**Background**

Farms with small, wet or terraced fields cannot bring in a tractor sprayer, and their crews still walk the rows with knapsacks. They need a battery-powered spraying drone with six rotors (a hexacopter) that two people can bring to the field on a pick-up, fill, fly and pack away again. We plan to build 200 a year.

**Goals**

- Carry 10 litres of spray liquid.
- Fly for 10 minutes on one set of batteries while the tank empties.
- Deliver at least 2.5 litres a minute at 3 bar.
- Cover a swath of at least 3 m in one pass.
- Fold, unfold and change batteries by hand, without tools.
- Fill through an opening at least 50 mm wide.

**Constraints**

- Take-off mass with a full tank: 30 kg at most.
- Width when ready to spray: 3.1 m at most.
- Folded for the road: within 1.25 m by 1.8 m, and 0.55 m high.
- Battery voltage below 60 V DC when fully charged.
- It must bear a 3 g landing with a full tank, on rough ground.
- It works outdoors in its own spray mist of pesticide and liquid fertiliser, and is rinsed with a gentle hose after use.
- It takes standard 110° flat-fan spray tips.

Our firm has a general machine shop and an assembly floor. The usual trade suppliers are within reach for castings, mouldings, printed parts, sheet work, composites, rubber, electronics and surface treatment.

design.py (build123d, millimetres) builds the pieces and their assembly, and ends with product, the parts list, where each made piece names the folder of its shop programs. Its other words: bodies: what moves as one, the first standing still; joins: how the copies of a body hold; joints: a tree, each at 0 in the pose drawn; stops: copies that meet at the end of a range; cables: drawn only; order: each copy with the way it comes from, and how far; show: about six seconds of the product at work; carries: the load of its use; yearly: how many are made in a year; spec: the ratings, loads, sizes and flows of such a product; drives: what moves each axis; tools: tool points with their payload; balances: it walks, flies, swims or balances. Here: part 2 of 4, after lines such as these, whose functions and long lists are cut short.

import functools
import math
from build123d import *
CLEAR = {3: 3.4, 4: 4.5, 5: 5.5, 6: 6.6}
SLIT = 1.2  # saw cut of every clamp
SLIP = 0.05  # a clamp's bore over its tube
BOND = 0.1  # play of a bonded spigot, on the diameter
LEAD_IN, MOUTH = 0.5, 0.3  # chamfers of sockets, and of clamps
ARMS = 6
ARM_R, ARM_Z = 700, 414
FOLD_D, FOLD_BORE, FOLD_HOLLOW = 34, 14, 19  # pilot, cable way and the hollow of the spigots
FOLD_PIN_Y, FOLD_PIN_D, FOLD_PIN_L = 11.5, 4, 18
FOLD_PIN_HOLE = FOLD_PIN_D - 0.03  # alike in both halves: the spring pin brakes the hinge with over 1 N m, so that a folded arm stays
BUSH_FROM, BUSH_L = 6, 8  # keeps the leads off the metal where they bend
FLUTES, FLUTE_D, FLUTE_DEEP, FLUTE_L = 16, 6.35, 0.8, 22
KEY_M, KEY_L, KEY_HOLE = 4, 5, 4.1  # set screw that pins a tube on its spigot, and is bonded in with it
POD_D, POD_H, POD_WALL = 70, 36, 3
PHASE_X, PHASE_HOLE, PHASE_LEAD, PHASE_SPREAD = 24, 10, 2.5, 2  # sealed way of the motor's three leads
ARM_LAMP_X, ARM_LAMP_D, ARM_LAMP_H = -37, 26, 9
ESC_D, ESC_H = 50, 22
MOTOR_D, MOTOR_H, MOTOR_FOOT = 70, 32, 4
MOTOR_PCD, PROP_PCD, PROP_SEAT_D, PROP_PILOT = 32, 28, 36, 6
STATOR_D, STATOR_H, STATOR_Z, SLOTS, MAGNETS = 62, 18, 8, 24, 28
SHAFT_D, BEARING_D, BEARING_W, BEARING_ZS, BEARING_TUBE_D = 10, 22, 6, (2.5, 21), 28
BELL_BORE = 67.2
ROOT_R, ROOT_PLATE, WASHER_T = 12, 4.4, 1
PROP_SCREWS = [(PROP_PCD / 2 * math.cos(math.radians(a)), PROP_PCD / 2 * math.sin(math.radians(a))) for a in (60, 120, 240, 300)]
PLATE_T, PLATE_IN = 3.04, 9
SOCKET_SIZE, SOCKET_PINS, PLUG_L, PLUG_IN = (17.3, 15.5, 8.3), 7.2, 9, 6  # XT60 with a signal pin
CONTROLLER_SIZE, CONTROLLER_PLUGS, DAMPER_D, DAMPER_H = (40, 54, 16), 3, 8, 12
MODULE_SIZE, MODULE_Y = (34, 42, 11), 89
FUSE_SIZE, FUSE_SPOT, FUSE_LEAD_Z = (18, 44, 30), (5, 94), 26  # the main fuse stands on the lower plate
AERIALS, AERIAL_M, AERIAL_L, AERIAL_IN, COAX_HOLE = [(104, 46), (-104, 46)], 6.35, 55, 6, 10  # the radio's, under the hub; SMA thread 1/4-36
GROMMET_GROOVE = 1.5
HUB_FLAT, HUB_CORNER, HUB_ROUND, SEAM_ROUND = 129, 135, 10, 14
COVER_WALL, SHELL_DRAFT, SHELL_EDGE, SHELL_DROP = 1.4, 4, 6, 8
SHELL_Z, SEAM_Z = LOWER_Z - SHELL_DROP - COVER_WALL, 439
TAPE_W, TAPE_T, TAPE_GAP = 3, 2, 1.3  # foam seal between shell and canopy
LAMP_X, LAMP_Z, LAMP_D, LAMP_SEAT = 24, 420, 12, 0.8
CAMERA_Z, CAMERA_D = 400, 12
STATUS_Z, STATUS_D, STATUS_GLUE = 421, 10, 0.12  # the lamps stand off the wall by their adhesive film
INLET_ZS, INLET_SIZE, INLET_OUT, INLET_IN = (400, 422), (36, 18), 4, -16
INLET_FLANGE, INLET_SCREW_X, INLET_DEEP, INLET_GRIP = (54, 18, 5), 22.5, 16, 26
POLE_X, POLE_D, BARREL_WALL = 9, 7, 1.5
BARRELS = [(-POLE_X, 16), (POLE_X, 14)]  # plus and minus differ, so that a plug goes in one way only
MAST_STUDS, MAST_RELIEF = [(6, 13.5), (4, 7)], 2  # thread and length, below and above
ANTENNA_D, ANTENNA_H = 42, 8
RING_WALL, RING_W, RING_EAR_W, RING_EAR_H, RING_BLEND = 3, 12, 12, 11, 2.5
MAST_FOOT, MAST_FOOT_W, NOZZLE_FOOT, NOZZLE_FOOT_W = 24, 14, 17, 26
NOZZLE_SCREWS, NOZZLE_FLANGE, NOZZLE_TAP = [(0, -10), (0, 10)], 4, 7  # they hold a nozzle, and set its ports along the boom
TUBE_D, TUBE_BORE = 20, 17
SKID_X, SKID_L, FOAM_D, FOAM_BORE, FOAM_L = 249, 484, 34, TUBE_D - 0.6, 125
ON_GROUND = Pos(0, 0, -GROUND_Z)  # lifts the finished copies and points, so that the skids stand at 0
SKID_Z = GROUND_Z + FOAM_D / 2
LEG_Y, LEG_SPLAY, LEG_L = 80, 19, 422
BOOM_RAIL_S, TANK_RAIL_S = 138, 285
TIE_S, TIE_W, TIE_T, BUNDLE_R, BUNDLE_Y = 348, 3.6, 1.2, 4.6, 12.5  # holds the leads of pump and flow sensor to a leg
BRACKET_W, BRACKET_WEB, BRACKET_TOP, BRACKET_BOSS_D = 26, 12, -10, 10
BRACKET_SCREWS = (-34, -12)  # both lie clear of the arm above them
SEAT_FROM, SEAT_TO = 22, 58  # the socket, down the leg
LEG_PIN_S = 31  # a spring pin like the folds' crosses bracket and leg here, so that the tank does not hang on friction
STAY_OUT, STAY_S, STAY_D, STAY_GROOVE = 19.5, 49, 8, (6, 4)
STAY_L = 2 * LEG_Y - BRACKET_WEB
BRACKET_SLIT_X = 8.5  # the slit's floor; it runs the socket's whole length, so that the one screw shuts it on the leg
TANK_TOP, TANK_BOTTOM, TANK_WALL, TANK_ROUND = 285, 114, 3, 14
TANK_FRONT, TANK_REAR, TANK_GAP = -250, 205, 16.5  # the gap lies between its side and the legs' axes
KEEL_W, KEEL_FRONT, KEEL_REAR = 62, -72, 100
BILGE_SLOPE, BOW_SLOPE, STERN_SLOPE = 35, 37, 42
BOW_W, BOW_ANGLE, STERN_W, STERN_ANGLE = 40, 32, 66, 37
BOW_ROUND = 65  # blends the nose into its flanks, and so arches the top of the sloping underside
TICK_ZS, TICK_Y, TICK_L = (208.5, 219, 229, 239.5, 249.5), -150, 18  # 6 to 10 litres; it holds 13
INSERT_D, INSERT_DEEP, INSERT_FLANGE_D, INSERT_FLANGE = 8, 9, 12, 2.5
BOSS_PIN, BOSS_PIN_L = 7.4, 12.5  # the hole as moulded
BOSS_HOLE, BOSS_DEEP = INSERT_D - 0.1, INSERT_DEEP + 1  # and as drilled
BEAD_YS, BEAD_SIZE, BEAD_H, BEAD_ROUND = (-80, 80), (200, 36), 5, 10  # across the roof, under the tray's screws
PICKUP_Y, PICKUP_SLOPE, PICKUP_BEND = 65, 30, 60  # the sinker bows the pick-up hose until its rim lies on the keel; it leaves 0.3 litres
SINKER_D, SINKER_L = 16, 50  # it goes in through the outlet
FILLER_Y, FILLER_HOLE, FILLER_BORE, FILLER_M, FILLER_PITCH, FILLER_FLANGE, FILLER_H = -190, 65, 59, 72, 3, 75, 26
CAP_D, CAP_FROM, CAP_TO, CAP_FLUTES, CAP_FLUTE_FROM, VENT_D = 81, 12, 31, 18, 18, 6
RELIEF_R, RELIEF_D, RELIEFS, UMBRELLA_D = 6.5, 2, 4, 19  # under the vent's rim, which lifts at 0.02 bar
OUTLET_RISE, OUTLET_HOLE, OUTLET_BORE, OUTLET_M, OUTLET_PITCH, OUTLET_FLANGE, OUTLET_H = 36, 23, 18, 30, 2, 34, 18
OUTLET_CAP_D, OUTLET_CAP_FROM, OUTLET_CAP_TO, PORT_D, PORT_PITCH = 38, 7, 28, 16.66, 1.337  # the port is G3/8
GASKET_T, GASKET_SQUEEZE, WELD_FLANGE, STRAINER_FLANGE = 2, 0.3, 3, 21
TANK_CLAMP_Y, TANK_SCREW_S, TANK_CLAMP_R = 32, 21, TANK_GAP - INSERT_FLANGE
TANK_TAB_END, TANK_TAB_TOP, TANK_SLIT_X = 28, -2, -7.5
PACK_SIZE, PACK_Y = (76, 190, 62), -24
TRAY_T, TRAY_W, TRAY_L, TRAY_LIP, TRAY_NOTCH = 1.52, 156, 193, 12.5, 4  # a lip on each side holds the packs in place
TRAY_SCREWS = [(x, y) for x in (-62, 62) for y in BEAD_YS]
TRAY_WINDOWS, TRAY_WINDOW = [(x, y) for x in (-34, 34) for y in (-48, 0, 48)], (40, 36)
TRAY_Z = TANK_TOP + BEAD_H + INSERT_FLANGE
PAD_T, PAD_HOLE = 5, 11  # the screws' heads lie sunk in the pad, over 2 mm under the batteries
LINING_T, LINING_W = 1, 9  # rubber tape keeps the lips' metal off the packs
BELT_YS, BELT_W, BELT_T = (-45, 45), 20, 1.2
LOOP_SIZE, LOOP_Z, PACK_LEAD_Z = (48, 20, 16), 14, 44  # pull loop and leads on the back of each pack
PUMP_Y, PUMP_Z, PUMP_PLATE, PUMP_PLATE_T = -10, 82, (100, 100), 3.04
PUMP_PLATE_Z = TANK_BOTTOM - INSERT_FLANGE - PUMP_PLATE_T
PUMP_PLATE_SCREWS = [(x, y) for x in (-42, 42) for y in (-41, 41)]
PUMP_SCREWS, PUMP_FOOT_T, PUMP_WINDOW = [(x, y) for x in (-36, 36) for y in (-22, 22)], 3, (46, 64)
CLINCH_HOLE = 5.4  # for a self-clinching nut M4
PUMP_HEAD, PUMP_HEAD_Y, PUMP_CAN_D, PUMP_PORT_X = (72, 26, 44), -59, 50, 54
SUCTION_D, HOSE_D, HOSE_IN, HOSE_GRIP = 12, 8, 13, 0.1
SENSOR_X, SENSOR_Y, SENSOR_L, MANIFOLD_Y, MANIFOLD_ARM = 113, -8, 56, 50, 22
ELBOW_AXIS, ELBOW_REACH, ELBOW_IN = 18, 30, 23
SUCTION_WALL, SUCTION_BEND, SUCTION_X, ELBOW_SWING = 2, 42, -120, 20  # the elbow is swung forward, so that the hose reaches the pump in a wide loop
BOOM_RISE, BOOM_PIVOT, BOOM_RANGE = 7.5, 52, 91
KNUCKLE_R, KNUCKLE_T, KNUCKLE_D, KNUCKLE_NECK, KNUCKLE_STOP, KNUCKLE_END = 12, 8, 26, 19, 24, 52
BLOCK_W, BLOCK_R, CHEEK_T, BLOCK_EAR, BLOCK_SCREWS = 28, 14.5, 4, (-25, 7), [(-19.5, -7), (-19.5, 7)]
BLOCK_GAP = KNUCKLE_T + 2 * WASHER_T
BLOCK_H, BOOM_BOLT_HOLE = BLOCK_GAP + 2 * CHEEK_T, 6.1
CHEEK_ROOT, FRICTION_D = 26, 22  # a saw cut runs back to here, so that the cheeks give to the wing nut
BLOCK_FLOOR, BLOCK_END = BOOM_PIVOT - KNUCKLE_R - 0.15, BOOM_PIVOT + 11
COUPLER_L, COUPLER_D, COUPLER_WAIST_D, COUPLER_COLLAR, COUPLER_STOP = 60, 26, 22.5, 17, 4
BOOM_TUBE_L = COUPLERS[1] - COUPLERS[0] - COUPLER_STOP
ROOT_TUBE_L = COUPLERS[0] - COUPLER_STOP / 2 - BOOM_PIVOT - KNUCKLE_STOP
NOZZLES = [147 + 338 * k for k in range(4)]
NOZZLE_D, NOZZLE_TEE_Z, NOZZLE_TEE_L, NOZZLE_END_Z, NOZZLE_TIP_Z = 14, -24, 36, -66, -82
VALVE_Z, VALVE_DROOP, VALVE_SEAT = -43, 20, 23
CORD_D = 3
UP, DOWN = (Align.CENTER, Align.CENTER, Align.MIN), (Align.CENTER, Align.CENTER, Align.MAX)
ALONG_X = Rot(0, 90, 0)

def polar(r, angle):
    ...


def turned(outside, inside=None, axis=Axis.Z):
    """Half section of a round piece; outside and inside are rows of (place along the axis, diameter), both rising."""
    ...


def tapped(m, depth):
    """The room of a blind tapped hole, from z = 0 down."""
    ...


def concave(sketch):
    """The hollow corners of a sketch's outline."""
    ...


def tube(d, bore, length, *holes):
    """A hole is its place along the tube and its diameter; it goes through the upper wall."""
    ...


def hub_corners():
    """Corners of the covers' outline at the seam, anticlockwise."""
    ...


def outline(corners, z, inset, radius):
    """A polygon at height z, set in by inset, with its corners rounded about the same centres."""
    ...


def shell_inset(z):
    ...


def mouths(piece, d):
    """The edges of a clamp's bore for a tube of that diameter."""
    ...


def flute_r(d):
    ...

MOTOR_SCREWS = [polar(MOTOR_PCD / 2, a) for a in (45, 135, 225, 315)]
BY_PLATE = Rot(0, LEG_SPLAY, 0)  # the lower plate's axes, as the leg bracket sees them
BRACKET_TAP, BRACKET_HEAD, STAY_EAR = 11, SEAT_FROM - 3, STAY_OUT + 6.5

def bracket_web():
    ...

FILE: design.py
def make_leg_bracket():
    bore = TUBE_D + SLIP
    with BuildPart() as bracket:
        extrude(bracket_web(), amount=BRACKET_WEB / 2, both=True)
        with Locations((0, 0, -SEAT_TO)):
            Box(BRACKET_W, BRACKET_W, SEAT_TO - BRACKET_HEAD, align=UP)
        revolve(turned([(-SEAT_TO, bore + 1), (LEAD_IN - SEAT_TO, bore), (-SEAT_FROM, bore)]), Axis.Z, mode=Mode.SUBTRACT)
        with Locations(*[BY_PLATE * Pos(x, 0, 0) for x in BRACKET_SCREWS]):
            Cylinder(BRACKET_BOSS_D / 2, -BRACKET_TOP, align=DOWN)
            add(tapped(4, BRACKET_TAP), mode=Mode.SUBTRACT)
        with Locations(Pos(STAY_OUT, 0, -STAY_S) * Rot(90, 0, 0)):
            Cylinder(CLEAR[4] / 2, BRACKET_W, mode=Mode.SUBTRACT)
        with Locations(Pos(0, 0, -LEG_PIN_S) * Rot(90, 0, 0)):
            Cylinder(FOLD_PIN_HOLE / 2, 2 * BRACKET_W, mode=Mode.SUBTRACT)
        with Locations((BRACKET_SLIT_X, 0, 0)):
            Box(STAY_EAR, SLIT, SEAT_TO, align=(Align.MIN, Align.CENTER, Align.MAX), mode=Mode.SUBTRACT)
    return bracket.part


STAY_TAP = 10
STAY_OUTSIDE = [(-STAY_L / 2, STAY_D), (-STAY_GROOVE[1] / 2, STAY_D), (-STAY_GROOVE[1] / 2, STAY_GROOVE[0]),
                (STAY_GROOVE[1] / 2, STAY_GROOVE[0]), (STAY_GROOVE[1] / 2, STAY_D), (STAY_L / 2, STAY_D)]


def make_stay_bar():
    with BuildPart() as bar:
        revolve(turned(STAY_OUTSIDE), Axis.Z)
        with Locations(Pos(0, 0, STAY_L / 2), Pos(0, 0, -STAY_L / 2) * Rot(180, 0, 0)):
            add(tapped(4, STAY_TAP), mode=Mode.SUBTRACT)
    return bar.part


def tank_clamp_face():
    with BuildSketch(Plane.XZ) as face:
        Circle(TANK_CLAMP_R)
        Polygon((-TANK_CLAMP_R, 0), (TANK_TAB_TOP, 0), (TANK_TAB_TOP, TANK_TAB_END), (-TANK_CLAMP_R, TANK_TAB_END), align=None)
        fillet([v for v in concave(face.sketch_local) if v.Y > 1], RING_BLEND)
        Circle((TUBE_D + SLIP) / 2, mode=Mode.SUBTRACT)
    return face.sketch


def make_tank_clamp():
    """A slit ring about y whose tab lies on the tank; the one screw shuts the ring and holds the tank."""
    with BuildPart() as clamp:
        extrude(tank_clamp_face(), amount=RING_W / 2, both=True)
        chamfer(mouths(clamp, TUBE_D), MOUTH)
        with Locations((TANK_SLIT_X, 0, 0)):
            Box(SLIT, RING_W, TANK_TAB_END, align=UP, mode=Mode.SUBTRACT)
        with Locations(Pos(0, 0, TANK_SCREW_S) * ALONG_X):
            Cylinder(CLEAR[5] / 2, 3 * TANK_CLAMP_R, mode=Mode.SUBTRACT)
    return clamp.part


# ---------------------------------------------------------------- tank

SIDES = [Rot(0, 0, 0), Rot(0, 0, 180)]
GEARS = [side * Pos(SKID_X, 0, SKID_Z) * Rot(0, -LEG_SPLAY, 0) for side in SIDES]  # x outward, z up the legs
BOW = Pos(0, KEEL_FRONT, TANK_BOTTOM) * Rot(180 - BOW_SLOPE, 0, 0)  # z out of the sloping underside, y up it
OUTLET, FILLER = BOW * Pos(0, OUTLET_RISE, 0), Pos(0, FILLER_Y, TANK_TOP)
TRAY, PUMP_PLATE_AT = Pos(0, PACK_Y, TRAY_Z), Pos(0, PUMP_Y, PUMP_PLATE_Z)
TANK_CLAMPS = [gear * Pos(0, y, TANK_RAIL_S) for gear in GEARS for y in (-TANK_CLAMP_Y, TANK_CLAMP_Y)]
INSERTS = [*[place * Pos(-TANK_GAP, 0, TANK_SCREW_S) * ALONG_X for place in TANK_CLAMPS],
           *[Pos(x, y + PACK_Y, TANK_TOP + BEAD_H) for x, y in TRAY_SCREWS],
           *[Pos(x, y + PUMP_Y, TANK_BOTTOM) * Rot(180, 0, 0) for x, y in PUMP_PLATE_SCREWS],
           *[BOW * Pos(x, y, 0) for x in (-36, 36) for y in (62, 122)]]  # the last four take a terrain radar


def tank_faces():
    """A point and the outward direction of each facet."""
    sin, cos = (lambda a: math.sin(math.radians(a))), (lambda a: math.cos(math.radians(a)))
    faces = [((0, 0, TANK_TOP), (0, 0, 1)), ((0, 0, TANK_BOTTOM), (0, 0, -1)), ((0, TANK_FRONT, 0), (0, -1, 0)), ((0, TANK_REAR, 0), (0, 1, 0)),
             ((0, KEEL_FRONT, TANK_BOTTOM), (0, -sin(BOW_SLOPE), -cos(BOW_SLOPE))), ((0, KEEL_REAR, TANK_BOTTOM), (0, sin(STERN_SLOPE), -cos(STERN_SLOPE)))]
    for s in (1, -1):
        faces += [((s * (SKID_X - TANK_GAP / cos(LEG_SPLAY)), 0, SKID_Z), (s * cos(LEG_SPLAY), 0, sin(LEG_SPLAY))),
                  ((s * KEEL_W, 0, TANK_BOTTOM), (s * sin(BILGE_SLOPE), 0, -cos(BILGE_SLOPE))),
                  ((s * BOW_W, TANK_FRONT, 0), (s * cos(BOW_ANGLE), -sin(BOW_ANGLE), 0)),
                  ((s * STERN_W, TANK_REAR, 0), (s * cos(STERN_ANGLE), sin(STERN_ANGLE), 0))]
    return faces


def tank_bead(wall):
    with BuildPart() as bead:
        Box(*[size - 2 * wall for size in BEAD_SIZE], 3 * BEAD_ROUND, align=DOWN)
        fillet(bead.edges().filter_by(Axis.Z), BEAD_ROUND + 4 - wall)
        fillet(bead.faces().sort_by(Axis.Z)[-1].edges(), BEAD_ROUND - wall)
        split(bisect_by=Plane.XY.offset(-BEAD_ROUND))
    return bead.part


@functools.cache
def tank_body(wall):
    """The tank as a solid, or with a wall the room inside it."""
    with BuildPart() as body:
        Box(1000, 1000, 1000)
        for point, way in tank_faces():
            split(bisect_by=Plane(Vector(point) - Vector(way) * TANK_ROUND, z_dir=way), keep=Keep.BOTTOM)
        fillet(body.edges().filter_by(Axis.Z).group_by(Axis.Y)[0], BOW_ROUND - TANK_ROUND)
        offset(amount=TANK_ROUND - wall, kind=Kind.ARC)
        with Locations(*[(0, PACK_Y + y, TANK_TOP + BEAD_H - wall) for y in BEAD_YS]):
            add(tank_bead(wall))
    return body.part


def tank_ticks():
    """Level marks on both front facets."""
    x = BOW_W + (TICK_Y - TANK_FRONT) * math.tan(math.radians(BOW_ANGLE))
    with BuildPart() as ticks:
        with Locations(*[Pos(s * x, TICK_Y, z) * Rot(0, 0, -s * BOW_ANGLE) for s in (1, -1) for z in TICK_ZS]):
            Box(0.8, TICK_L, 2)
    return ticks.part


def tank_boss():
    """The wall as it builds up round a pin of the mould."""
    with BuildPart() as boss:
        with Locations((0, 0, -TANK_WALL / 2)):
            Cylinder(BOSS_PIN / 2 + TANK_WALL, BOSS_PIN_L + TANK_WALL / 2, align=DOWN)
        fillet(boss.edges().sort_by(Axis.Z)[0], TANK_WALL)
    return boss.part


def make_tank():
    with BuildPart() as tank:
        add(tank_body(0))
        add(tank_body(TANK_WALL), mode=Mode.SUBTRACT)
        add(tank_ticks(), mode=Mode.SUBTRACT)
        with Locations(*INSERTS):
            add(tank_boss())
            Cylinder(BOSS_PIN / 2, BOSS_PIN_L, align=DOWN, mode=Mode.SUBTRACT)
            Cylinder(BOSS_HOLE / 2, BOSS_DEEP, align=DOWN, mode=Mode.SUBTRACT)
        for place, d in ((OUTLET, OUTLET_HOLE), (FILLER, FILLER_HOLE)):
            with Locations(place):
                Cylinder(d / 2, 2 * TANK_WALL + 2, mode=Mode.SUBTRACT)
    return tank.part


def neck_outside(hole, flange, m, pitch, high, start):
    """A neck that is welded into the tank's wall: spigot, flange, relief and thread."""
    root = m - 1.5 * pitch
    return [(-TANK_WALL, hole - 0.4), (0, hole - 0.4), (0, flange), (WELD_FLANGE, flange), (WELD_FLANGE, root), (start, root),
            (start, m), (high - 0.75 * pitch, m), (high, root)]


def cap_inside(m, start, high):
    """A cap's thread, and the groove behind it that keeps the gasket."""
    roof = high + GASKET_T - GASKET_SQUEEZE
    return [(start, m), (roof - 4, m), (roof - 4, m + 1), (roof, m + 1)]


FILLER_OUTSIDE = neck_outside(FILLER_HOLE, FILLER_FLANGE, FILLER_M, FILLER_PITCH, FILLER_H, 9)
OUTLET_OUTSIDE = neck_outside(OUTLET_HOLE, OUTLET_FLANGE, OUTLET_M, OUTLET_PITCH, OUTLET_H, 7)
CAP_OUTSIDE = [(CAP_FROM, CAP_D - 1), (CAP_FROM + LEAD_IN, CAP_D), (CAP_TO - 2, CAP_D), (CAP_TO, CAP_D - 6)]
CAP_INSIDE = cap_inside(FILLER_M, CAP_FROM, FILLER_H)
OUTLET_CAP_OUTSIDE = [(OUTLET_CAP_FROM, OUTLET_CAP_D - 1), (OUTLET_CAP_FROM + LEAD_IN, OUTLET_CAP_D), (OUTLET_CAP_TO - 4, OUTLET_CAP_D), (OUTLET_CAP_TO, OUTLET_CAP_D - 10)]
OUTLET_CAP_INSIDE = cap_inside(OUTLET_M, OUTLET_CAP_FROM, OUTLET_H)


def make_filler_neck():
    with BuildPart() as neck:
        revolve(turned(FILLER_OUTSIDE, [(-TANK_WALL, FILLER_BORE), (FILLER_H, FILLER_BORE)]), Axis.Z)
    return neck.part


def make_outlet_neck():
    with BuildPart() as neck:
        revolve(turned(OUTLET_OUTSIDE, [(-TANK_WALL, OUTLET_BORE), (OUTLET_H, OUTLET_BORE)]), Axis.Z)
    return neck.part


def make_filler_cap():
    with BuildPart() as cap:
        revolve(turned(CAP_OUTSIDE, [*CAP_INSIDE, (CAP_INSIDE[-1][0], VENT_D), (CAP_TO, VENT_D)]), Axis.Z)
        with BuildSketch(Plane.XY.offset(CAP_FLUTE_FROM)):
            with PolarLocations(flute_r(CAP_D), CAP_FLUTES, 180 / CAP_FLUTES):
                Circle(FLUTE_D / 2)
        extrude(amount=CAP_TO - CAP_FROM, mode=Mode.SUBTRACT)
        with PolarLocations(RELIEF_R, RELIEFS):
            Hole(RELIEF_D / 2)
    return cap.part


def make_outlet_cap():
    with BuildPart() as cap:
        revolve(turned(OUTLET_CAP_OUTSIDE, [*OUTLET_CAP_INSIDE, (OUTLET_CAP_INSIDE[-1][0], PORT_D), (OUTLET_CAP_TO, PORT_D)]), Axis.Z)
    return cap.part


def gasket(m, bore):
    with BuildPart() as ring:
        with BuildSketch():
            Circle(m / 2 + 0.3)
            Circle(bore / 2, mode=Mode.SUBTRACT)
        extrude(amount=GASKET_T)
    return ring.part


def make_filler_gasket():
    return gasket(FILLER_M, FILLER_BORE)


def make_outlet_gasket():
    return gasket(OUTLET_M, STRAINER_FLANGE + 1)


def tray_holes(screw_hole):
    with BuildSketch() as holes:
        with Locations(*TRAY_SCREWS):
            Circle(screw_hole / 2)
        with Locations(*TRAY_WINDOWS):
            RectangleRounded(*TRAY_WINDOW, 8)
    return holes.sketch


def make_battery_tray():
    """Two channels that cross, so that the corners stay open."""
    with BuildPart() as tray:
        for plane, across, along_it in ((Plane.XZ, TRAY_W, TRAY_L), (Plane.YZ, TRAY_L, TRAY_W)):
            with BuildSketch(plane):
                with Locations((0, TRAY_LIP)):
                    RectangleRounded(across + 2 * TRAY_T, 2 * TRAY_LIP, 2 * TRAY_T)
                    RectangleRounded(across, 2 * (TRAY_LIP - TRAY_T), TRAY_T, mode=Mode.SUBTRACT)
                    Rectangle(2 * across, 2 * TRAY_LIP, align=(Align.CENTER, Align.MIN), mode=Mode.SUBTRACT)
            extrude(amount=along_it / 2 - TRAY_NOTCH, both=True)
        extrude(tray_holes(CLEAR[5]), amount=TRAY_T, mode=Mode.SUBTRACT)
    return tray.part


def pump_plate_blank():
    with BuildSketch() as blank:
        RectangleRounded(*PUMP_PLATE, 8)
        RectangleRounded(*PUMP_WINDOW, 8, mode=Mode.SUBTRACT)
        with Locations(*PUMP_PLATE_SCREWS):
            Circle(CLEAR[5] / 2, mode=Mode.SUBTRACT)
    return blank.sketch


def make_pump_plate():
    with BuildPart() as plate:
        extrude(pump_plate_blank(), amount=PUMP_PLATE_T)
        with Locations(*PUMP_SCREWS):
            Hole(CLINCH_HOLE / 2)
    return plate.part


def make_battery_pad():
    with BuildPart() as pad:
        with BuildSketch():
            RectangleRounded(TRAY_W - 2 * TRAY_NOTCH, TRAY_L - 2 * TRAY_NOTCH, 8)
            add(tray_holes(PAD_HOLE), mode=Mode.SUBTRACT)
        extrude(amount=PAD_T)
    return pad.part


# ---------------------------------------------------------------- booms

def boom_block_face():
    with BuildSketch(Plane.XZ) as face:
        Circle(BLOCK_R)
        Rectangle(BLOCK_END, BLOCK_H, align=(Align.MIN, Align.CENTER))
        Rectangle(-BLOCK_EAR[0], 2 * BLOCK_EAR[1], align=(Align.MAX, Align.CENTER))
        fillet(concave(face.sketch_local), 5)
        Circle((TUBE_D + SLIP) / 2, mode=Mode.SUBTRACT)
    return face.sketch


def make_boom_block():
    """A slit ring about the rail, with the fork that the boom folds in."""
    with BuildPart() as block:
        extrude(boom_block_face(), amount=BLOCK_W / 2, both=True)
        chamfer(mouths(block, TUBE_D), MOUTH)
        Box(-BLOCK_EAR[0], BLOCK_W, SLIT, align=(Align.MAX, Align.CENTER, Align.CENTER), mode=Mode.SUBTRACT)
        with Locations((BLOCK_FLOOR, 0, 0)):
            Box(BLOCK_END, BLOCK_W, BLOCK_GAP, align=(Align.MIN, Align.CENTER, Align.CENTER), mode=Mode.SUBTRACT)
        with Locations((CHEEK_ROOT, 0, 0)):
            Box(BLOCK_END, BLOCK_W, SLIT, align=(Align.MIN, Align.CENTER, Align.CENTER), mode=Mode.SUBTRACT)
        with Locations((BOOM_PIVOT, 0, 0)):
            Cylinder(CLEAR[6] / 2, BLOCK_H, align=UP, mode=Mode.SUBTRACT)
            Cylinder(3, BLOCK_H, align=DOWN, mode=Mode.SUBTRACT)  # tapped, so that the bolt stands fast as a stud
        with Locations(*BLOCK_SCREWS):
            Cylinder(CLEAR[4] / 2, BLOCK_EAR[1], align=UP, mode=Mode.SUBTRACT)
            Cylinder(2, BLOCK_EAR[1], align=DOWN, mode=Mode.SUBTRACT)
    return block.part


KNUCKLE_OUTSIDE = [(-KNUCKLE_R - 1, KNUCKLE_D), (KNUCKLE_END - 1, KNUCKLE_D), (KNUCKLE_END, KNUCKLE_D - 2)]
CRANK = Rot(0, BOOM_RISE, 0)  # the tongue's axes, as the socket sees them
BOND_BORE = TUBE_D + BOND


def knuckle_plan():
    """Round about the pivot but for one square heel, which stops the boom when it is spread."""
    with BuildSketch() as plan:
        Circle(KNUCKLE_R)
        Rectangle(KNUCKLE_NECK, 2 * KNUCKLE_R, align=(Align.MIN, Align.CENTER))
        Rectangle(KNUCKLE_R, KNUCKLE_R, align=(Align.MAX, Align.MAX))
    return plan.sketch


def knuckle_tongue():
    """The tongue, and all that lies beyond its neck."""
    with BuildPart() as tongue:
        extrude(knuckle_plan(), amount=KNUCKLE_T / 2, both=True)
        with Locations((KNUCKLE_NECK, 0, 0)):
            Box(KNUCKLE_END, KNUCKLE_END, KNUCKLE_END, align=(Align.MIN, Align.CENTER, Align.CENTER))
        Hole(BOOM_BOLT_HOLE / 2)
    return tongue.part


def make_boom_knuckle():
    with BuildPart() as knuckle:
        revolve(turned(KNUCKLE_OUTSIDE, [(KNUCKLE_OUTSIDE[0][0], 0), (KNUCKLE_STOP, 0), (KNUCKLE_STOP, BOND_BORE), (KNUCKLE_END - LEAD_IN, BOND_BORE),
                                         (KNUCKLE_END, BOND_BORE + 1)], Axis.X), Axis.X)
        add(CRANK * knuckle_tongue(), mode=Mode.INTERSECT)
    return knuckle.part


def make_left_knuckle():
    with BuildPart() as knuckle:
        add(mirror(make_boom_knuckle(), Plane.XZ, mode=Mode.PRIVATE))
    return knuckle.part


def make_boom_root_tube():
    return tube(TUBE_D, TUBE_BORE, ROOT_TUBE_L)


def make_boom_tube():
    return tube(TUBE_D, TUBE_BORE, BOOM_TUBE_L)


def both_ends(rows):
    return [*[(-s, d) for s, d in reversed(rows)], *rows]


COUPLER_OUTSIDE = both_ends([(COUPLER_L / 2 - COUPLER_COLLAR, COUPLER_WAIST_D), (COUPLER_L / 2 - COUPLER_COLLAR, COUPLER_D), (COUPLER_L / 2 - 1, COUPLER_D), (COUPLER_L / 2, COUPLER_D - 2)])
COUPLER_INSIDE = both_ends([(COUPLER_STOP / 2, TUBE_BORE), (COUPLER_STOP / 2, BOND_BORE), (COUPLER_L / 2 - LEAD_IN, BOND_BORE), (COUPLER_L / 2, BOND_BORE + 1)])


def make_boom_coupler():
    with BuildPart() as coupler:
        revolve(turned(COUPLER_OUTSIDE, COUPLER_INSIDE, Axis.X), Axis.X)
    return coupler.part


# ---------------------------------------------------------------- bought: fasteners

def hex_socket(across, top, deep):
    with BuildPart() as socket:
        with BuildSketch(Plane.XY.offset(top)):
            RegularPolygon(across / 2, 6, major_radius=False)
        extrude(amount=-deep)
    return socket.part


def screw(m, length, head, key):
    """The head is rows of (height, diameter)."""
    with BuildPart() as piece:
        revolve(turned([(-length, 0.77 * m), (-length + 0.12 * m, m), (0, m), *head]), Axis.Z)
        add(hex_socket(key, head[-1][0], 0.55 * head[-1][0]), mode=Mode.SUBTRACT)
    return piece.part


def make_cap_screw(m, length):
    d, key = {3: (5.5, 2.5), 4: (7, 3), 5: (8.5, 4), 6: (10, 5)}[m]
    return screw(m, length, [(0, d), (0.9 * m, d), (m, 0.9 * d)], key)


def make_button_screw(m, length):
    d, high = 1.9 * m, 0.55 * m
    return screw(m, length, [(0, d), (0.15 * high, d), (0.4 * high, 0.91 * d), (high, 0.46 * d)], {3: 2, 4: 2.5, 5: 3}[m])


def make_tapping_screw():
    return screw(3.5, 16, [(0, 6.6), (1.7, 6.6), (2.9, 4.5)], 2.5)


def make_set_screw(m):
    with BuildPart() as piece:
        revolve(turned([(-KEY_L, 0.77 * m), (0.12 * m - KEY_L, m), (0, m)]), Axis.Z)
        add(hex_socket(m / 2, 0, m / 2), mode=Mode.SUBTRACT)
    return piece.part


def make_nut(m, across, high):
    with BuildPart() as nut:
        with BuildSketch():
            RegularPolygon(across / 2, 6, major_radius=False)
            Circle(m / 2, mode=Mode.SUBTRACT)
        extrude(amount=high)
    return nut.part


def round_piece(outside, inside=None):
    with BuildPart() as piece:
        revolve(turned(outside, inside), Axis.Z)
    return piece.part


def make_spring_pin(length):
    """ISO 8752, as fitted; in a fold its slot lies along the arm."""
    with BuildPart() as pin:
        revolve(turned([(0, FOLD_PIN_D - 0.8), (0.75, FOLD_PIN_D), (length - 0.75, FOLD_PIN_D), (length, FOLD_PIN_D - 0.8)],
                       [(0, FOLD_PIN_D - 1.6), (length, FOLD_PIN_D - 1.6)]), Axis.Z)
        Box(FOLD_PIN_D, 0.5, length, align=(Align.MIN, Align.CENTER, Align.MIN), mode=Mode.SUBTRACT)
    return pin.part


def make_clinch_nut():
    return round_piece([(-0.9, CLINCH_HOLE), (0, CLINCH_HOLE), (0, 7.9), (2, 7.9)], [(-0.9, 4), (2, 4)])


def make_cable_bush():
    d = FOLD_BORE - BOND
    return round_piece([(0, d), (BUSH_L - LEAD_IN, d), (BUSH_L, d - 1)], [(0, 13), (LEAD_IN, 12), (BUSH_L, 12)])


PHASES = [polar(PHASE_SPREAD, a) for a in (0, 120, 240)]


def make_phase_bush():
    with BuildPart() as bush:
        revolve(turned([(-1, 13), (0, 13), (0, PHASE_HOLE + 0.8), (POD_WALL, PHASE_HOLE + 0.8)]), Axis.Z)
        with Locations(*PHASES):
            Hole(PHASE_LEAD / 2)
    return bush.part


def make_plate_bush(hole):
    return round_piece([(-PLATE_T, hole - BOND), (0, hole - BOND), (0, hole + 3), (1, hole + 3)], [(-PLATE_T, hole - 2), (0, hole - 2), (1, hole)])


def make_canopy_seal():
    with BuildPart() as tape:
        for out, mode in ((TAPE_T, Mode.ADD), (0, Mode.SUBTRACT)):
            loft([outline(hub_corners(), z, shell_inset(z) - out, SEAM_ROUND) for z in (SEAM_Z - TAPE_W, SEAM_Z)], ruled=True, mode=mode)
    return tape.part


def make_washer(bore, d, thick=WASHER_T):
    return round_piece([(0, d), (thick, d)], [(0, bore), (thick, bore)])


def make_standoff(length, stud=0):
    with BuildPart() as post:
        with BuildSketch():
            RegularPolygon(5.5 / 2, 6, major_radius=False, rotation=30)
        extrude(amount=length)
        with Locations((0, 0, length)):
            Cylinder(1.5, 6 if stud else length, align=DOWN, mode=Mode.SUBTRACT)
        if stud:
            Cylinder(1.5, stud, align=DOWN)
    return post.part


def make_wing_nut():
    with BuildPart() as nut:
        with BuildSketch(Plane.XZ):
            for side in (-1, 1):
                with Locations((side * 11.4, 11.9)):
                    Circle(5.1)
            Polygon((-5, 1), (5, 1), (14.5, 8), (8, 15), (3, 7), (-3, 7), (-8, 15), (-14.5, 8), align=None)
        extrude(amount=1.15, both=True)
        Cone(6.5, 5, 10, align=UP)
        Hole(3)
    return nut.part


def make_insert():
    return round_piece([(-INSERT_DEEP, INSERT_D - 1), (1 - INSERT_DEEP, INSERT_D), (0, INSERT_D), (0, INSERT_FLANGE_D), (INSERT_FLANGE, INSERT_FLANGE_D)], [(-INSERT_DEEP, 0), (1 - INSERT_DEEP, 0), (1 - INSERT_DEEP, 5), (INSERT_FLANGE, 5)])


def make_tube_plug():
    ribs = [row for z in (-9.5, -7, -4.5) for row in ((z, TUBE_BORE - 2.4), (z, TUBE_BORE + 0.1), (z + 0.9, TUBE_BORE + 0.1), (z + 0.9, TUBE_BORE - 2.4))]
    return round_piece([(-11, TUBE_BORE - 2.4), *ribs, (0, TUBE_BORE - 2.4), (0, TUBE_D), (2, TUBE_D), (3, TUBE_D - 2)], [(-11, 12.2), (0, 12.2), (0, 0), (3, 0)])


def make_grommet(hole, bore, d, lip):
    with BuildPart() as grommet:
        with Locations((0, 0, lip / 2), (0, 0, -GROMMET_GROOVE - lip / 2)):
            Cylinder(d / 2, lip)
        fillet(grommet.edges(), 0.4 * lip)
        with Locations((0, 0, -GROMMET_GROOVE / 2)):
            Cylinder(hole / 2, GROMMET_GROOVE)
            Cylinder(bore / 2, GROMMET_GROOVE + 2 * lip, mode=Mode.SUBTRACT)
    return grommet.part

def make_cable_tie():
    """Drawn round a leg and the two leads beside it."""
    lean = math.degrees(math.asin((TUBE_D / 2 - BUNDLE_R) / BUNDLE_Y))
    with BuildSketch() as inside:
        Circle(TUBE_D / 2)
        with Locations((0, -BUNDLE_Y)):
            Circle(BUNDLE_R)
        flank = [polar(TUBE_D / 2, -lean), (polar(BUNDLE_R, -lean)[0], polar(BUNDLE_R, -lean)[1] - BUNDLE_Y)]
        Polygon(*[(-x, y) for x, y in flank], *reversed(flank), align=None)
    with BuildPart() as tie:
        extrude(offset(inside.sketch, TIE_T, mode=Mode.PRIVATE), amount=TIE_W / 2, both=True)
        with Locations((-TUBE_D / 2, 0, 0)):
            Box(4.6, 6.4, 6.2, align=(Align.MAX, Align.CENTER, Align.CENTER))  # ratchet head
        extrude(inside.sketch, amount=TIE_W, both=True, mode=Mode.SUBTRACT)
    return tie.part


# ---------------------------------------------------------------- bought: motor

def make_motor_base():
    top = BEARING_ZS[1] + BEARING_W
    with BuildPart() as base:
        revolve(turned([(0, MOTOR_D - 2), (MOTOR_FOOT, MOTOR_D - 2), (MOTOR_FOOT, 39), (6, 39), (6, BEARING_TUBE_D), (top, BEARING_TUBE_D)],
                       [(0, BEARING_D), (BEARING_ZS[0] + BEARING_W, BEARING_D), (BEARING_ZS[0] + BEARING_W, BEARING_D - 3),
                        (BEARING_ZS[1], BEARING_D - 3), (BEARING_ZS[1], BEARING_D), (top, BEARING_D)]), Axis.Z)
        with Locations((0, 0, 1.5)):
            with PolarLocations(MOTOR_D / 2 - 4, 12, 15):
                Box(10, 7, MOTOR_FOOT, align=UP, mode=Mode.SUBTRACT)  # cooling air comes in here
        with Locations(*MOTOR_SCREWS):
            Cylinder(1.5, 6, align=UP, mode=Mode.SUBTRACT)
        with Locations((PHASE_X + 1, 0)):
            Cylinder(PHASE_HOLE / 2, MOTOR_FOOT, align=UP, mode=Mode.SUBTRACT)
    return base.part


def make_motor_stator():
    with BuildPart() as stator:
        with BuildSketch(Plane.XY.offset(STATOR_Z)):
            Circle(STATOR_D / 2)
            Circle(BEARING_TUBE_D / 2, mode=Mode.SUBTRACT)
            with PolarLocations(STATOR_D / 2 - 4, SLOTS, 180 / SLOTS):
                Rectangle(13, 0.9, mode=Mode.SUBTRACT)
        extrude(amount=STATOR_H)
        with Locations((0, 0, STATOR_Z + STATOR_H / 2)):
            with PolarLocations(25.2, SLOTS):
                Box(8.4, 4.2, STATOR_H + 5)  # the coils' heads
    return stator.part


def make_motor_bearing():
    middle = (SHAFT_D + BEARING_D) / 2
    with BuildPart() as bearing:
        revolve(turned([(0, BEARING_D), (BEARING_W, BEARING_D)], [(0, SHAFT_D + 0.04), (BEARING_W, SHAFT_D + 0.04)]), Axis.Z)
        with Locations((0, 0, 0.1), (0, 0, BEARING_W - 0.6)):
            add(round_piece([(-0.1, middle + 2.6), (0.6, middle + 2.6)], [(-0.1, middle - 2.6), (0.6, middle - 2.6)]), mode=Mode.SUBTRACT)  # the seals
    return bearing.part


def make_motor_magnets():
    with BuildPart() as ring:
        with BuildSketch(Plane.XY.offset(STATOR_Z)):
            Circle(BELL_BORE / 2)
            Circle(STATOR_D / 2 + 0.4, mode=Mode.SUBTRACT)
            with PolarLocations(STATOR_D / 2 + 1, MAGNETS):
                Rectangle(2.4, 1.2, mode=Mode.SUBTRACT)
        extrude(amount=STATOR_H)
    return ring.part


def make_motor_bell():
    roof, hub = MOTOR_H - 3, BEARING_ZS[1] + BEARING_W + 0.4
    with BuildPart() as bell:
        revolve(turned([(MOTOR_FOOT + 0.6, MOTOR_D), (roof, MOTOR_D), (roof + 2, MOTOR_D - 3), (roof + 2, PROP_SEAT_D), (MOTOR_H, PROP_SEAT_D)],
                       [(MOTOR_FOOT + 0.6, BELL_BORE), (roof, BELL_BORE), (roof, PROP_SEAT_D), (hub, PROP_SEAT_D), (hub, 0), (MOTOR_H, 0)]), Axis.Z)
        revolve(turned([(1, 13), (BEARING_ZS[0] - 0.05, 13), (BEARING_ZS[0] - 0.05, SHAFT_D), (hub - 0.35, SHAFT_D), (hub - 0.35, 13), (MOTOR_H, 13),
                        (MOTOR_H, PROP_PILOT - 0.05), (MOTOR_H + 3, PROP_PILOT - 0.05), (MOTOR_H + 3.5, PROP_PILOT - 1)]), Axis.Z)  # shaft, retainer and pilot
        with BuildSketch(Plane.XY.offset(roof)):
            with PolarLocations(25.5, 8):
                RectangleRounded(10, 11, 3)
        extrude(amount=3, mode=Mode.SUBTRACT)
        with Locations(*[(x, y, hub) for x, y in PROP_SCREWS]):
            Cylinder(1.5, MOTOR_H, align=UP, mode=Mode.SUBTRACT)
    return bell.part


# ---------------------------------------------------------------- bought: electrics

def cased(size, edge):
    with BuildPart() as unit:
        Box(*size, align=UP)
        fillet(unit.edges().filter_by(Axis.Z), edge)
        chamfer(unit.faces().sort_by(Axis.Z)[-1].edges(), edge / 3)
    return unit.part


def make_speed_controller():
    return round_piece([(0, ESC_D), (ESC_H - 1, ESC_D), (ESC_H, ESC_D - 2)])


def make_flight_controller():
    wide, long, high = CONTROLLER_SIZE
    with BuildPart() as unit:
        add(cased(CONTROLLER_SIZE, 4))
        with Locations((0, 0, high / 2)):  # rows of latching plugs
            Box(wide + 2 * CONTROLLER_PLUGS, long - 8, high - 4)
            Box(wide / 2, long + 2 * CONTROLLER_PLUGS, high - 4)
    return unit.part


def make_module():
    return cased(MODULE_SIZE, 3)


def make_damper():
    return round_piece([(0, DAMPER_D), (2, DAMPER_D), (4, DAMPER_D - 2), (DAMPER_H - 4, DAMPER_D - 2), (DAMPER_H - 2, DAMPER_D), (DAMPER_H, DAMPER_D)])


def plug_nose(tight=0):
    """XT60: two corners are cut off, so that it goes in one way only."""
    with BuildSketch(Plane.YZ) as nose:
        with Locations((0, SOCKET_SIZE[2] / 2)):
            Rectangle(SOCKET_SIZE[1] - 2 + tight, SOCKET_SIZE[2] - 2 + tight)
        chamfer(nose.vertices().group_by(Axis.X)[-1], 2)
    return nose.sketch


def make_motor_socket():
    with BuildPart() as socket:
        Box(*SOCKET_SIZE, align=(Align.MAX, Align.CENTER, Align.MIN))
        extrude(plug_nose(), amount=PLUG_IN, dir=(-1, 0, 0), mode=Mode.SUBTRACT)
    return socket.part


def make_motor_plug():
    with BuildPart() as plug:
        Box(PLUG_L, *SOCKET_SIZE[1:], align=(Align.MIN, Align.CENTER, Align.MIN))
        extrude(plug_nose(0.06), amount=PLUG_IN, dir=(-1, 0, 0))
    return plug.part


def make_lead_socket(size):
    """A top-entry socket with its plug in it."""
    with BuildPart() as socket:
        Box(*size, align=UP)
    return socket.part


def inlet_sleeves(tight=0):
    with BuildSketch() as sleeves:
        for x, d in BARRELS:
            with Locations((x, 0)):
                Circle(d / 2 - BARREL_WALL + tight / 2)
                Circle(POLE_D / 2, mode=Mode.SUBTRACT)
    return sleeves.sketch


def make_battery_socket():
    """It goes in from inside, so that the power board comes and goes with its leads, fuse and sockets."""
    with BuildPart() as socket:
        with BuildSketch(Plane.XY.offset(-COVER_WALL)):
            SlotOverall(*INLET_SIZE)
        extrude(amount=INLET_IN + COVER_WALL)
        with BuildSketch(Plane.XY.offset(-COVER_WALL)):
            RectangleRounded(*INLET_FLANGE[:2], 4)
            with Locations((-INLET_SCREW_X, 0), (INLET_SCREW_X, 0)):
                Circle(1.5, mode=Mode.SUBTRACT)
        extrude(amount=-INLET_FLANGE[2])
        for x, d in BARRELS:
            with Locations((x, 0, INLET_OUT)):
                Cylinder(d / 2, INLET_OUT + COVER_WALL, align=DOWN)
                Cylinder(POLE_D / 2, 3, align=DOWN, mode=Mode.SUBTRACT)  # the pin ends inside its barrel
        extrude(Pos(0, 0, INLET_OUT) * inlet_sleeves(), amount=-INLET_DEEP, mode=Mode.SUBTRACT)
    return socket.part


def make_battery_plug():
    with BuildPart() as plug:
        with BuildSketch():
            SlotOverall(*INLET_SIZE)
        extrude(amount=INLET_GRIP)
        extrude(inlet_sleeves(0.06), amount=-INLET_DEEP)
    return plug.part


def make_aerial():
    return round_piece([(-AERIAL_L, 5), (2 - AERIAL_L, 7), (-12, 8), (-12, 10), (0, 10), (0, AERIAL_M), (AERIAL_IN, AERIAL_M)])


def make_main_fuse():
    return cased(FUSE_SIZE, 4)


def make_lamp_bezel():
    return round_piece([(-24, LAMP_D - 0.8), (-23.6, LAMP_D), (LAMP_SEAT, LAMP_D), (LAMP_SEAT, 14), (1.6, 14), (2, 13)], [(-24, 0), (-2, 0), (-2, 8), (2, 8)])


def make_lamp_seal():
    return round_piece([(0, 14), (1.25 * LAMP_SEAT, 14)], [(0, LAMP_D), (1.25 * LAMP_SEAT, LAMP_D)])


def make_lamp_lens():
    return round_piece([(-2, 8), (2, 8), (2, 12), (3, 10.5), (3.8, 6)])


def make_lamp_nut():
    with BuildPart() as nut:
        with BuildSketch(Plane.XY.offset(-COVER_WALL)):
            RegularPolygon(7.5, 6, major_radius=False)
            Circle(LAMP_D / 2, mode=Mode.SUBTRACT)
        extrude(amount=-2.5)
    return nut.part


def make_status_lamp():
    with BuildPart() as lamp:
        with BuildSketch():
            Polygon((-18, 12), (-18, 3), (-7, -12), (7, -12), (18, 3), (18, 12), align=None)
        extrude(amount=3, taper=25)
        Cylinder(STATUS_D / 2, 7, align=DOWN)
    return lamp.part


def make_arm_lamp():
    return round_piece([(0, ARM_LAMP_D), (3, ARM_LAMP_D), (ARM_LAMP_H - 1.5, ARM_LAMP_D - 4), (ARM_LAMP_H, ARM_LAMP_D - 11)])


def make_camera():
    with BuildPart() as camera:
        with Locations((0, 0, -COVER_WALL)):
            Box(19, 19, 17, align=DOWN)
        revolve(turned([(-COVER_WALL, CAMERA_D), (3, CAMERA_D), (4, CAMERA_D - 2)], [(-COVER_WALL, 0), (3, 0), (4, 7)]), Axis.Z)
    return camera.part


def make_antenna():
    m, deep = MAST_STUDS[1][0], MAST_STUDS[1][1] + 0.5
    return round_piece([(0, 12), (2.5, 16), (3, ANTENNA_D - 2), (4, ANTENNA_D), (ANTENNA_H - 1.5, ANTENNA_D), (ANTENNA_H, ANTENNA_D - 8)],
                       [(0, m), (deep, m), (deep, 0), (ANTENNA_H, 0)])


def make_battery():
    with BuildPart() as pack:
        Box(*PACK_SIZE, align=UP)
        fillet(pack.edges(), 4)
    return pack.part


def make_lip_lining():
    with BuildPart() as lining:
        with BuildSketch(Plane.XY.offset(TRAY_LIP)):
            RectangleRounded(TRAY_W, TRAY_L, TRAY_NOTCH)
            offset(amount=-LINING_T, mode=Mode.SUBTRACT)
        extrude(amount=-LINING_W)
    return lining.part


def make_pull_loop():
    wide, out, high = LOOP_SIZE
    with BuildPart() as loop:
        with BuildSketch():
            with Locations((0, out / 2)):
                RectangleRounded(wide, out, 8)
                RectangleRounded(wide - 2 * BELT_T, out - 2 * BELT_T, 8 - BELT_T, mode=Mode.SUBTRACT)
        extrude(amount=high)
    return loop.part


def make_balance_socket():
    return round_piece([(0, 24), (3, 23), (5, 17)])


def make_battery_strap():
    wide, top = TRAY_W / 2 + TRAY_T, TRAY_T + PAD_T + PACK_SIZE[2]
    with BuildSketch(Plane.XZ) as inside:
        Polygon((-wide, 0), (wide, 0), (wide, TRAY_LIP), (PACK_SIZE[0] + 0.5, top), (-PACK_SIZE[0] - 0.5, top), (-wide, TRAY_LIP), align=None)
        fillet([v for v in inside.vertices() if abs(v.Y - TRAY_LIP) > 1], 2 * TRAY_T)
    with BuildPart() as strap:
        extrude(offset(inside.sketch, BELT_T, mode=Mode.PRIVATE), amount=BELT_W / 2, both=True)
        extrude(inside.sketch, amount=BELT_W / 2, both=True, mode=Mode.SUBTRACT)
        with Locations((wide - 0.6, 0, top / 2)):
            Box(4, BELT_W + 4, 12, align=(Align.MIN, Align.CENTER, Align.CENTER))  # buckle
    return strap.part


def make_cord_loop(d):
    with BuildPart() as loop:
        Torus(d / 2 + CORD_D / 2, CORD_D / 2)
    return loop.part


# ---------------------------------------------------------------- bought: spray gear

ALONG_Y = Rot(-90, 0, 0)
HEAD_BACK = PUMP_HEAD_Y + PUMP_HEAD[1] / 2
PUMP_FOOT_Z = PUMP_PLATE_Z - PUMP_Z - PUMP_FOOT_T


def bore_for(hose, reach, way):
    """The room of a push-in port: the way from the middle out, and the hose's socket."""
    return round_piece([(0, way), (reach - HOSE_IN, way), (reach - HOSE_IN, hose - HOSE_GRIP), (reach, hose - HOSE_GRIP)])


def make_pump_housing():
    with BuildPart() as housing:
        with Locations(ALONG_Y):
            add(round_piece([(HEAD_BACK, 44), (-22, 44), (-22, PUMP_CAN_D), (31, PUMP_CAN_D), (34, PUMP_CAN_D - 6)]))
        with Locations((0, 0, PUMP_FOOT_Z)):
            Box(86, 56, PUMP_FOOT_T, align=UP)
        with Locations(ALONG_Y):  # diaphragm's seat, cam room, front bearing, stator bore, rear bearing
            add(round_piece([(HEAD_BACK, 38), (HEAD_BACK + 1.5, 38), (HEAD_BACK + 1.5, 32), (-26, 32), (-26, 6.05), (-18, 6.05), (-18, 27), (22, 27), (22, 6.05), (30, 6.05)]), mode=Mode.SUBTRACT)
        with Locations(*[(x, y, PUMP_FOOT_Z) for x, y in PUMP_SCREWS]):
            Cylinder(CLEAR[4] / 2, PUMP_FOOT_T, align=UP, mode=Mode.SUBTRACT)
    return housing.part


def make_pump_head():
    with BuildPart() as head:
        with Locations((0, PUMP_HEAD_Y, 0)):
            Box(*PUMP_HEAD)
            chamfer(head.edges().filter_by(Axis.Y), 5)
            with Locations(ALONG_X):
                Cylinder(8.5, 2 * PUMP_PORT_X)
        with Locations(*[Pos(x, PUMP_HEAD_Y - PUMP_HEAD[1] / 2, z) * Rot(90, 0, 0) for x in (-28, 0, 28) for z in (-15, 15)]):
            Cylinder(2.8, 2, align=UP)
        with Locations(Pos(0, PUMP_HEAD_Y - PUMP_HEAD[1] / 2, 0) * Rot(90, 0, 0)):
            Cone(10, 8, 4, align=UP)  # by-pass valve
        for way, hose in ((-1, SUCTION_D), (1, HOSE_D)):
            with Locations(Pos(way * 6, PUMP_HEAD_Y, 0) * Rot(0, way * 90, 0)):
                add(bore_for(hose, PUMP_PORT_X - 6, hose - 3), mode=Mode.SUBTRACT)
            with Locations(Pos(way * 10, PUMP_HEAD_Y, 0) * ALONG_Y):
                Cylinder(3, PUMP_HEAD[1], align=UP, mode=Mode.SUBTRACT)  # the valve's seat
        with Locations(Pos(0, HEAD_BACK, 0) * ALONG_Y):
            Cylinder(16, 4, align=DOWN, mode=Mode.SUBTRACT)
    return head.part


def make_pump_diaphragm():
    with BuildPart() as diaphragm:
        with Locations(ALONG_Y):
            add(round_piece([(HEAD_BACK, 38), (HEAD_BACK + 1.5, 38), (HEAD_BACK + 1.5, 22), (HEAD_BACK + 8, 22)]))
    return diaphragm.part


def make_pump_rotor():
    with BuildPart() as rotor:
        with Locations(ALONG_Y):
            add(round_piece([(-40, 24), (-26.1, 24), (-26.1, 6), (-17.9, 6), (-17.9, 10), (-14, 10), (-14, 26), (18, 26), (18, 6), (29, 6)]))
        split(bisect_by=Plane((0, HEAD_BACK + 9.3, 0), z_dir=(0, 10, 1)))  # the wobble cam
    return rotor.part


def make_flow_sensor():
    with BuildPart() as sensor:
        Cylinder(15, 22)
        chamfer(sensor.edges().filter_by(GeomType.CIRCLE), 2)
        with Locations(ALONG_Y):
            Cylinder(7, SENSOR_L)
        Cylinder(10, 8, mode=Mode.SUBTRACT)  # the turbine's room
        with Locations(ALONG_Y, Rot(90, 0, 0)):
            add(bore_for(HOSE_D, SENSOR_L / 2, 5), mode=Mode.SUBTRACT)
    return sensor.part


def make_manifold():
    ports = [(ALONG_X, HOSE_D), (Rot(0, -90, 0), HOSE_D), (Rot(90, 0, 0), HOSE_D), (Rot(0, 0, 0), 6)]
    with BuildPart() as manifold:
        Box(15, 15, 15)
        for place, hose in ports:
            with Locations(place):
                Cylinder(hose / 2 + 3, MANIFOLD_ARM, align=UP)
        Box(6, 6, 6, mode=Mode.SUBTRACT)
        for place, hose in ports:
            with Locations(place):
                add(bore_for(hose, MANIFOLD_ARM, hose - 3), mode=Mode.SUBTRACT)
    return manifold.part


def make_bleed_valve():
    with BuildPart() as valve:
        with Locations(ALONG_Y):
            Cylinder(TUBE_D / 2 + 2, 14)
        Cylinder(6, 40, align=DOWN)
        with Locations(Pos(0, 0, -22) * ALONG_X):
            add(round_piece([(0, 8), (9, 8), (9, 14), (15, 14), (16, 12)]))  # the knob
        with Locations(ALONG_Y):
            Cylinder(TUBE_D / 2, 14, mode=Mode.SUBTRACT)
        with Locations(Pos(0, 0, -20) * Rot(180, 0, 0)):
            add(bore_for(6, 20, 3), mode=Mode.SUBTRACT)
    return valve.part


def make_elbow_stud():
    with BuildPart() as stud:
        with BuildSketch():
            RegularPolygon(10, 6, major_radius=False)
        extrude(amount=6)
        revolve(turned([(-8, PORT_D - 1.6), (-7.2, PORT_D), (0, PORT_D), (0, 10.4), (10, 10.4)]), Axis.Z)
        Hole(4.2)
    return stud.part


def make_elbow_body():
    with BuildPart() as body:
        revolve(turned([(6, 21), (ELBOW_AXIS + 7, 21), (ELBOW_AXIS + 10, 14)]), Axis.Z)
        with Locations(Pos(0, 0, ELBOW_AXIS) * ALONG_X):
            add(round_piece([(0, 19), (ELBOW_REACH - 3, 19), (ELBOW_REACH - 3, 16), (ELBOW_REACH, 16)]))
            add(round_piece([(0, 8.4), (ELBOW_REACH - ELBOW_IN, 8.4), (ELBOW_REACH - ELBOW_IN, SUCTION_D - HOSE_GRIP), (ELBOW_REACH, SUCTION_D - HOSE_GRIP)]), mode=Mode.SUBTRACT)
        revolve(turned([(6, 10.4), (10, 10.4), (10, 8.6), (ELBOW_AXIS + 4.5, 8.6)]), Axis.Z, mode=Mode.SUBTRACT)
    return body.part


def make_vent_valve():
    """A duckbill lets air in, and is drawn open; an umbrella over the cap's relief holes lets it out. Both shut on liquid that slops."""
    roof = CAP_INSIDE[-1][0]
    return round_piece([(roof - 7, 3), (roof - 1, VENT_D + 1), (roof, VENT_D + 1), (roof, VENT_D), (CAP_TO, VENT_D), (CAP_TO, UMBRELLA_D), (CAP_TO + 0.4, UMBRELLA_D), (CAP_TO + 1.4, 7)],
                       [(roof - 7, 2), (roof - 1, 3), (CAP_TO + 1.4, 3)])


TAIL_FROM, TAIL_TO, TAIL_D, TAIL_BORE = -3, -15, 9.4, 7


def make_strainer():
    roof = OUTLET_CAP_INSIDE[-1][0]
    return round_piece([(TAIL_TO, TAIL_D - 1), (TAIL_TO + 2, TAIL_D), (TAIL_FROM, TAIL_D), (TAIL_FROM, 15), (8, 15), (8, OUTLET_BORE - BOND), (OUTLET_H, OUTLET_BORE - BOND),
                        (OUTLET_H, STRAINER_FLANGE), (roof, STRAINER_FLANGE)], [(TAIL_TO, TAIL_BORE), (0, TAIL_BORE), (2, 13), (roof, 13)])


def make_sinker():
    """From its mouth to its hose tail."""
    end = SINKER_L + TAIL_FROM - TAIL_TO
    return round_piece([(0, SINKER_D - 2 * LEAD_IN), (LEAD_IN, SINKER_D), (SINKER_L, SINKER_D), (SINKER_L, TAIL_D), (end - 2, TAIL_D), (end, TAIL_D - 1)],
                       [(0, TAIL_BORE), (end, TAIL_BORE)])


VALVE = Pos(0, 0, VALVE_Z) * Rot(0, -90 - VALVE_DROOP, 0)


def nozzle_body(ways):
    """The liquid comes down the stem, goes out to the diaphragm, lifts it, and returns through the seat to the tip."""
    ports = [Pos(0, 0, NOZZLE_TEE_Z) * Rot(0, way * 90, 0) for way in ways]
    with BuildPart() as body:
        revolve(turned([(NOZZLE_END_Z, NOZZLE_D), (-NOZZLE_FOOT, NOZZLE_D)]), Axis.Z)
        with BuildSketch(Plane.XY.offset(-NOZZLE_FOOT)):
            RectangleRounded(RING_W, NOZZLE_FOOT_W, 2)
            with Locations(*NOZZLE_SCREWS):
                Circle(CLEAR[3] / 2, mode=Mode.SUBTRACT)
        extrude(amount=-NOZZLE_FLANGE)
        with Locations(*ports):
            Cylinder(5.6, NOZZLE_TEE_L, align=UP)
        with Locations(VALVE):
            add(round_piece([(0, 13), (11, 15), (11, 18), (VALVE_SEAT, 18)]))
        with Locations(*ports):
            add(bore_for(HOSE_D, NOZZLE_TEE_L, 5), mode=Mode.SUBTRACT)
        revolve(turned([(VALVE_Z + 4, 3.6), (NOZZLE_TEE_Z + 3, 3.6)]), Axis.Z, mode=Mode.SUBTRACT)
        revolve(turned([(NOZZLE_END_Z, 3.6), (VALVE_Z + 1.7, 3.6)]), Axis.Z, mode=Mode.SUBTRACT)
        with Locations(VALVE):
            add(round_piece([(VALVE_SEAT - 5, 14), (VALVE_SEAT, 14)], [(VALVE_SEAT - 5, 5.5), (VALVE_SEAT - 1.5, 5.5), (VALVE_SEAT - 1.5, 0), (VALVE_SEAT, 0)]), mode=Mode.SUBTRACT)
            Cylinder(1.5, VALVE_SEAT, align=UP, mode=Mode.SUBTRACT)
            with Locations((4.4, 0, -2)):
                Cylinder(1.4, VALVE_SEAT - 1, align=UP, mode=Mode.SUBTRACT)
    return body.part


def make_nozzle_body():
    return nozzle_body((-1, 1))


def make_end_nozzle_body():
    return nozzle_body((-1,))


def make_nozzle_valve():
    """Diaphragm, plunger and spring, lifted as when it sprays."""
    return round_piece([(VALVE_SEAT, 18), (VALVE_SEAT + 1.25, 18), (VALVE_SEAT + 1.25, 13), (VALVE_SEAT + 2, 13), (VALVE_SEAT + 2, 10), (VALVE_SEAT + 4, 10), (VALVE_SEAT + 4, 7), (VALVE_SEAT + 12, 7)])


def make_valve_cap():
    return round_piece([(VALVE_SEAT - 6, 22), (VALVE_SEAT + 4, 22), (VALVE_SEAT + 5, 19), (VALVE_SEAT + 13, 18), (VALVE_SEAT + 14, 16)],
                       [(VALVE_SEAT - 6, 18), (VALVE_SEAT + 1, 18), (VALVE_SEAT + 1, 14), (VALVE_SEAT + 12, 14), (VALVE_SEAT + 12, 0), (VALVE_SEAT + 14, 0)])


def make_nozzle_tip():
    with BuildPart() as tip:
        revolve(turned([(NOZZLE_TIP_Z, 8), (NOZZLE_TIP_Z + 2, 12), (NOZZLE_TIP_Z + 6, 14), (NOZZLE_TIP_Z + 9, 21), (NOZZLE_END_Z + 6, 22), (NOZZLE_END_Z + 8, 20)],
                       [(NOZZLE_TIP_Z, 1.6), (NOZZLE_TIP_Z + 3, 1.6), (NOZZLE_TIP_Z + 5, 3.6), (NOZZLE_END_Z, 3.6), (NOZZLE_END_Z, NOZZLE_D), (NOZZLE_END_Z + 8, NOZZLE_D)]), Axis.Z)
        with Locations((0, 0, NOZZLE_TIP_Z)):
            Box(14, 2, 2, mode=Mode.SUBTRACT)  # the slit that spreads the fan
        with Locations(*[(0, y, NOZZLE_END_Z) for y in (-11.5, 11.5)]):
            Box(3, 5, 11)  # finger wings
    return tip.part


def hose(d, path, wall=1.5):
    with BuildPart() as piece:
        with BuildSketch(Plane(path @ 0, z_dir=path % 0)):
            Circle(d / 2)
            Circle(d / 2 - wall, mode=Mode.SUBTRACT)
        sweep(path=path)
    return piece.part


ELBOW = OUTLET * Pos(0, 0, OUTLET_CAP_TO) * Rot(0, 0, 180 - ELBOW_SWING)
PORT_Y, HOSE_BEND = PUMP_Y + PUMP_HEAD_Y, 25


PICKUP_Z = TANK_BOTTOM + TANK_WALL + SINKER_D / 2 * math.cos(math.radians(PICKUP_SLOPE))
SINKER = Pos(0, PICKUP_Y, PICKUP_Z) * Rot(90 - PICKUP_SLOPE, 0, 0)
PICKUP_START, PICKUP_KNEE, PICKUP_END = (OUTLET * Pos(0, 0, TAIL_FROM)).position, Axis(OUTLET).intersect(Axis(SINKER)), (SINKER * Pos(0, 0, SINKER_L)).position


def make_pickup_hose():
    with BuildLine(Plane.YZ) as path:
        FilletPolyline(*[(p.Y, p.Z) for p in (PICKUP_START, PICKUP_KNEE, PICKUP_END)], radius=PICKUP_BEND)
    return hose(SUCTION_D, Wire(path.edges()))


def make_suction_hose():
    start = Axis(ELBOW * Pos(ELBOW_REACH - ELBOW_IN, 0, ELBOW_AXIS) * ALONG_X)
    with BuildLine() as path:
        FilletPolyline(start.position, start.intersect(Plane.YZ.offset(SUCTION_X)), (SUCTION_X, PORT_Y, PUMP_Z), (HOSE_IN - PUMP_PORT_X, PORT_Y, PUMP_Z), radius=SUCTION_BEND)
    return hose(SUCTION_D, Wire(path.edges()), SUCTION_WALL)


def make_delivery_hose():
    with BuildLine(Plane.XY.offset(PUMP_Z)) as path:
        FilletPolyline((PUMP_PORT_X - HOSE_IN, PORT_Y), (SENSOR_X, PORT_Y), (SENSOR_X, SENSOR_Y - SENSOR_L / 2 + HOSE_IN), radius=HOSE_BEND)
    return hose(HOSE_D, Wire(path.edges()))


def make_link_hose():
    ends = SENSOR_Y + SENSOR_L / 2 - HOSE_IN, MANIFOLD_Y - MANIFOLD_ARM + HOSE_IN
    return hose(HOSE_D, Edge.make_line(*[(SENSOR_X, y, PUMP_Z) for y in ends]))


def make_boom_hose(sag):
    """From one nozzle to the next."""
    pitch, free = NOZZLES[1] - NOZZLES[0], NOZZLE_TEE_L + 14
    with BuildLine(Plane.XZ) as path:
        Line((NOZZLE_TEE_L - HOSE_IN, NOZZLE_TEE_Z), (free, NOZZLE_TEE_Z))
        Spline((free, NOZZLE_TEE_Z), (pitch / 2, NOZZLE_TEE_Z - sag), (pitch - free, NOZZLE_TEE_Z), tangents=((1, 0), (1, 0)))
        Line((pitch - free, NOZZLE_TEE_Z), (pitch - NOZZLE_TEE_L + HOSE_IN, NOZZLE_TEE_Z))
    return hose(HOSE_D, Wire(path.edges()))


# ---------------------------------------------------------------- where the copies stand

FLIP = Rot(180, 0, 0)


def at(frames, *places):
    return [frame * place for frame in frames for place in places]


def spots(points, z, turn=Rot(0, 0, 0)):
    return [Pos(x, y, z) * turn for x, y in points]


def copies(piece, places):
    return [ON_GROUND * place * piece for place in places]


ARM_AT = [Pos(0, 0, ARM_Z) * Rot(0, 0, 360 / ARMS * k) for k in range(ARMS)]
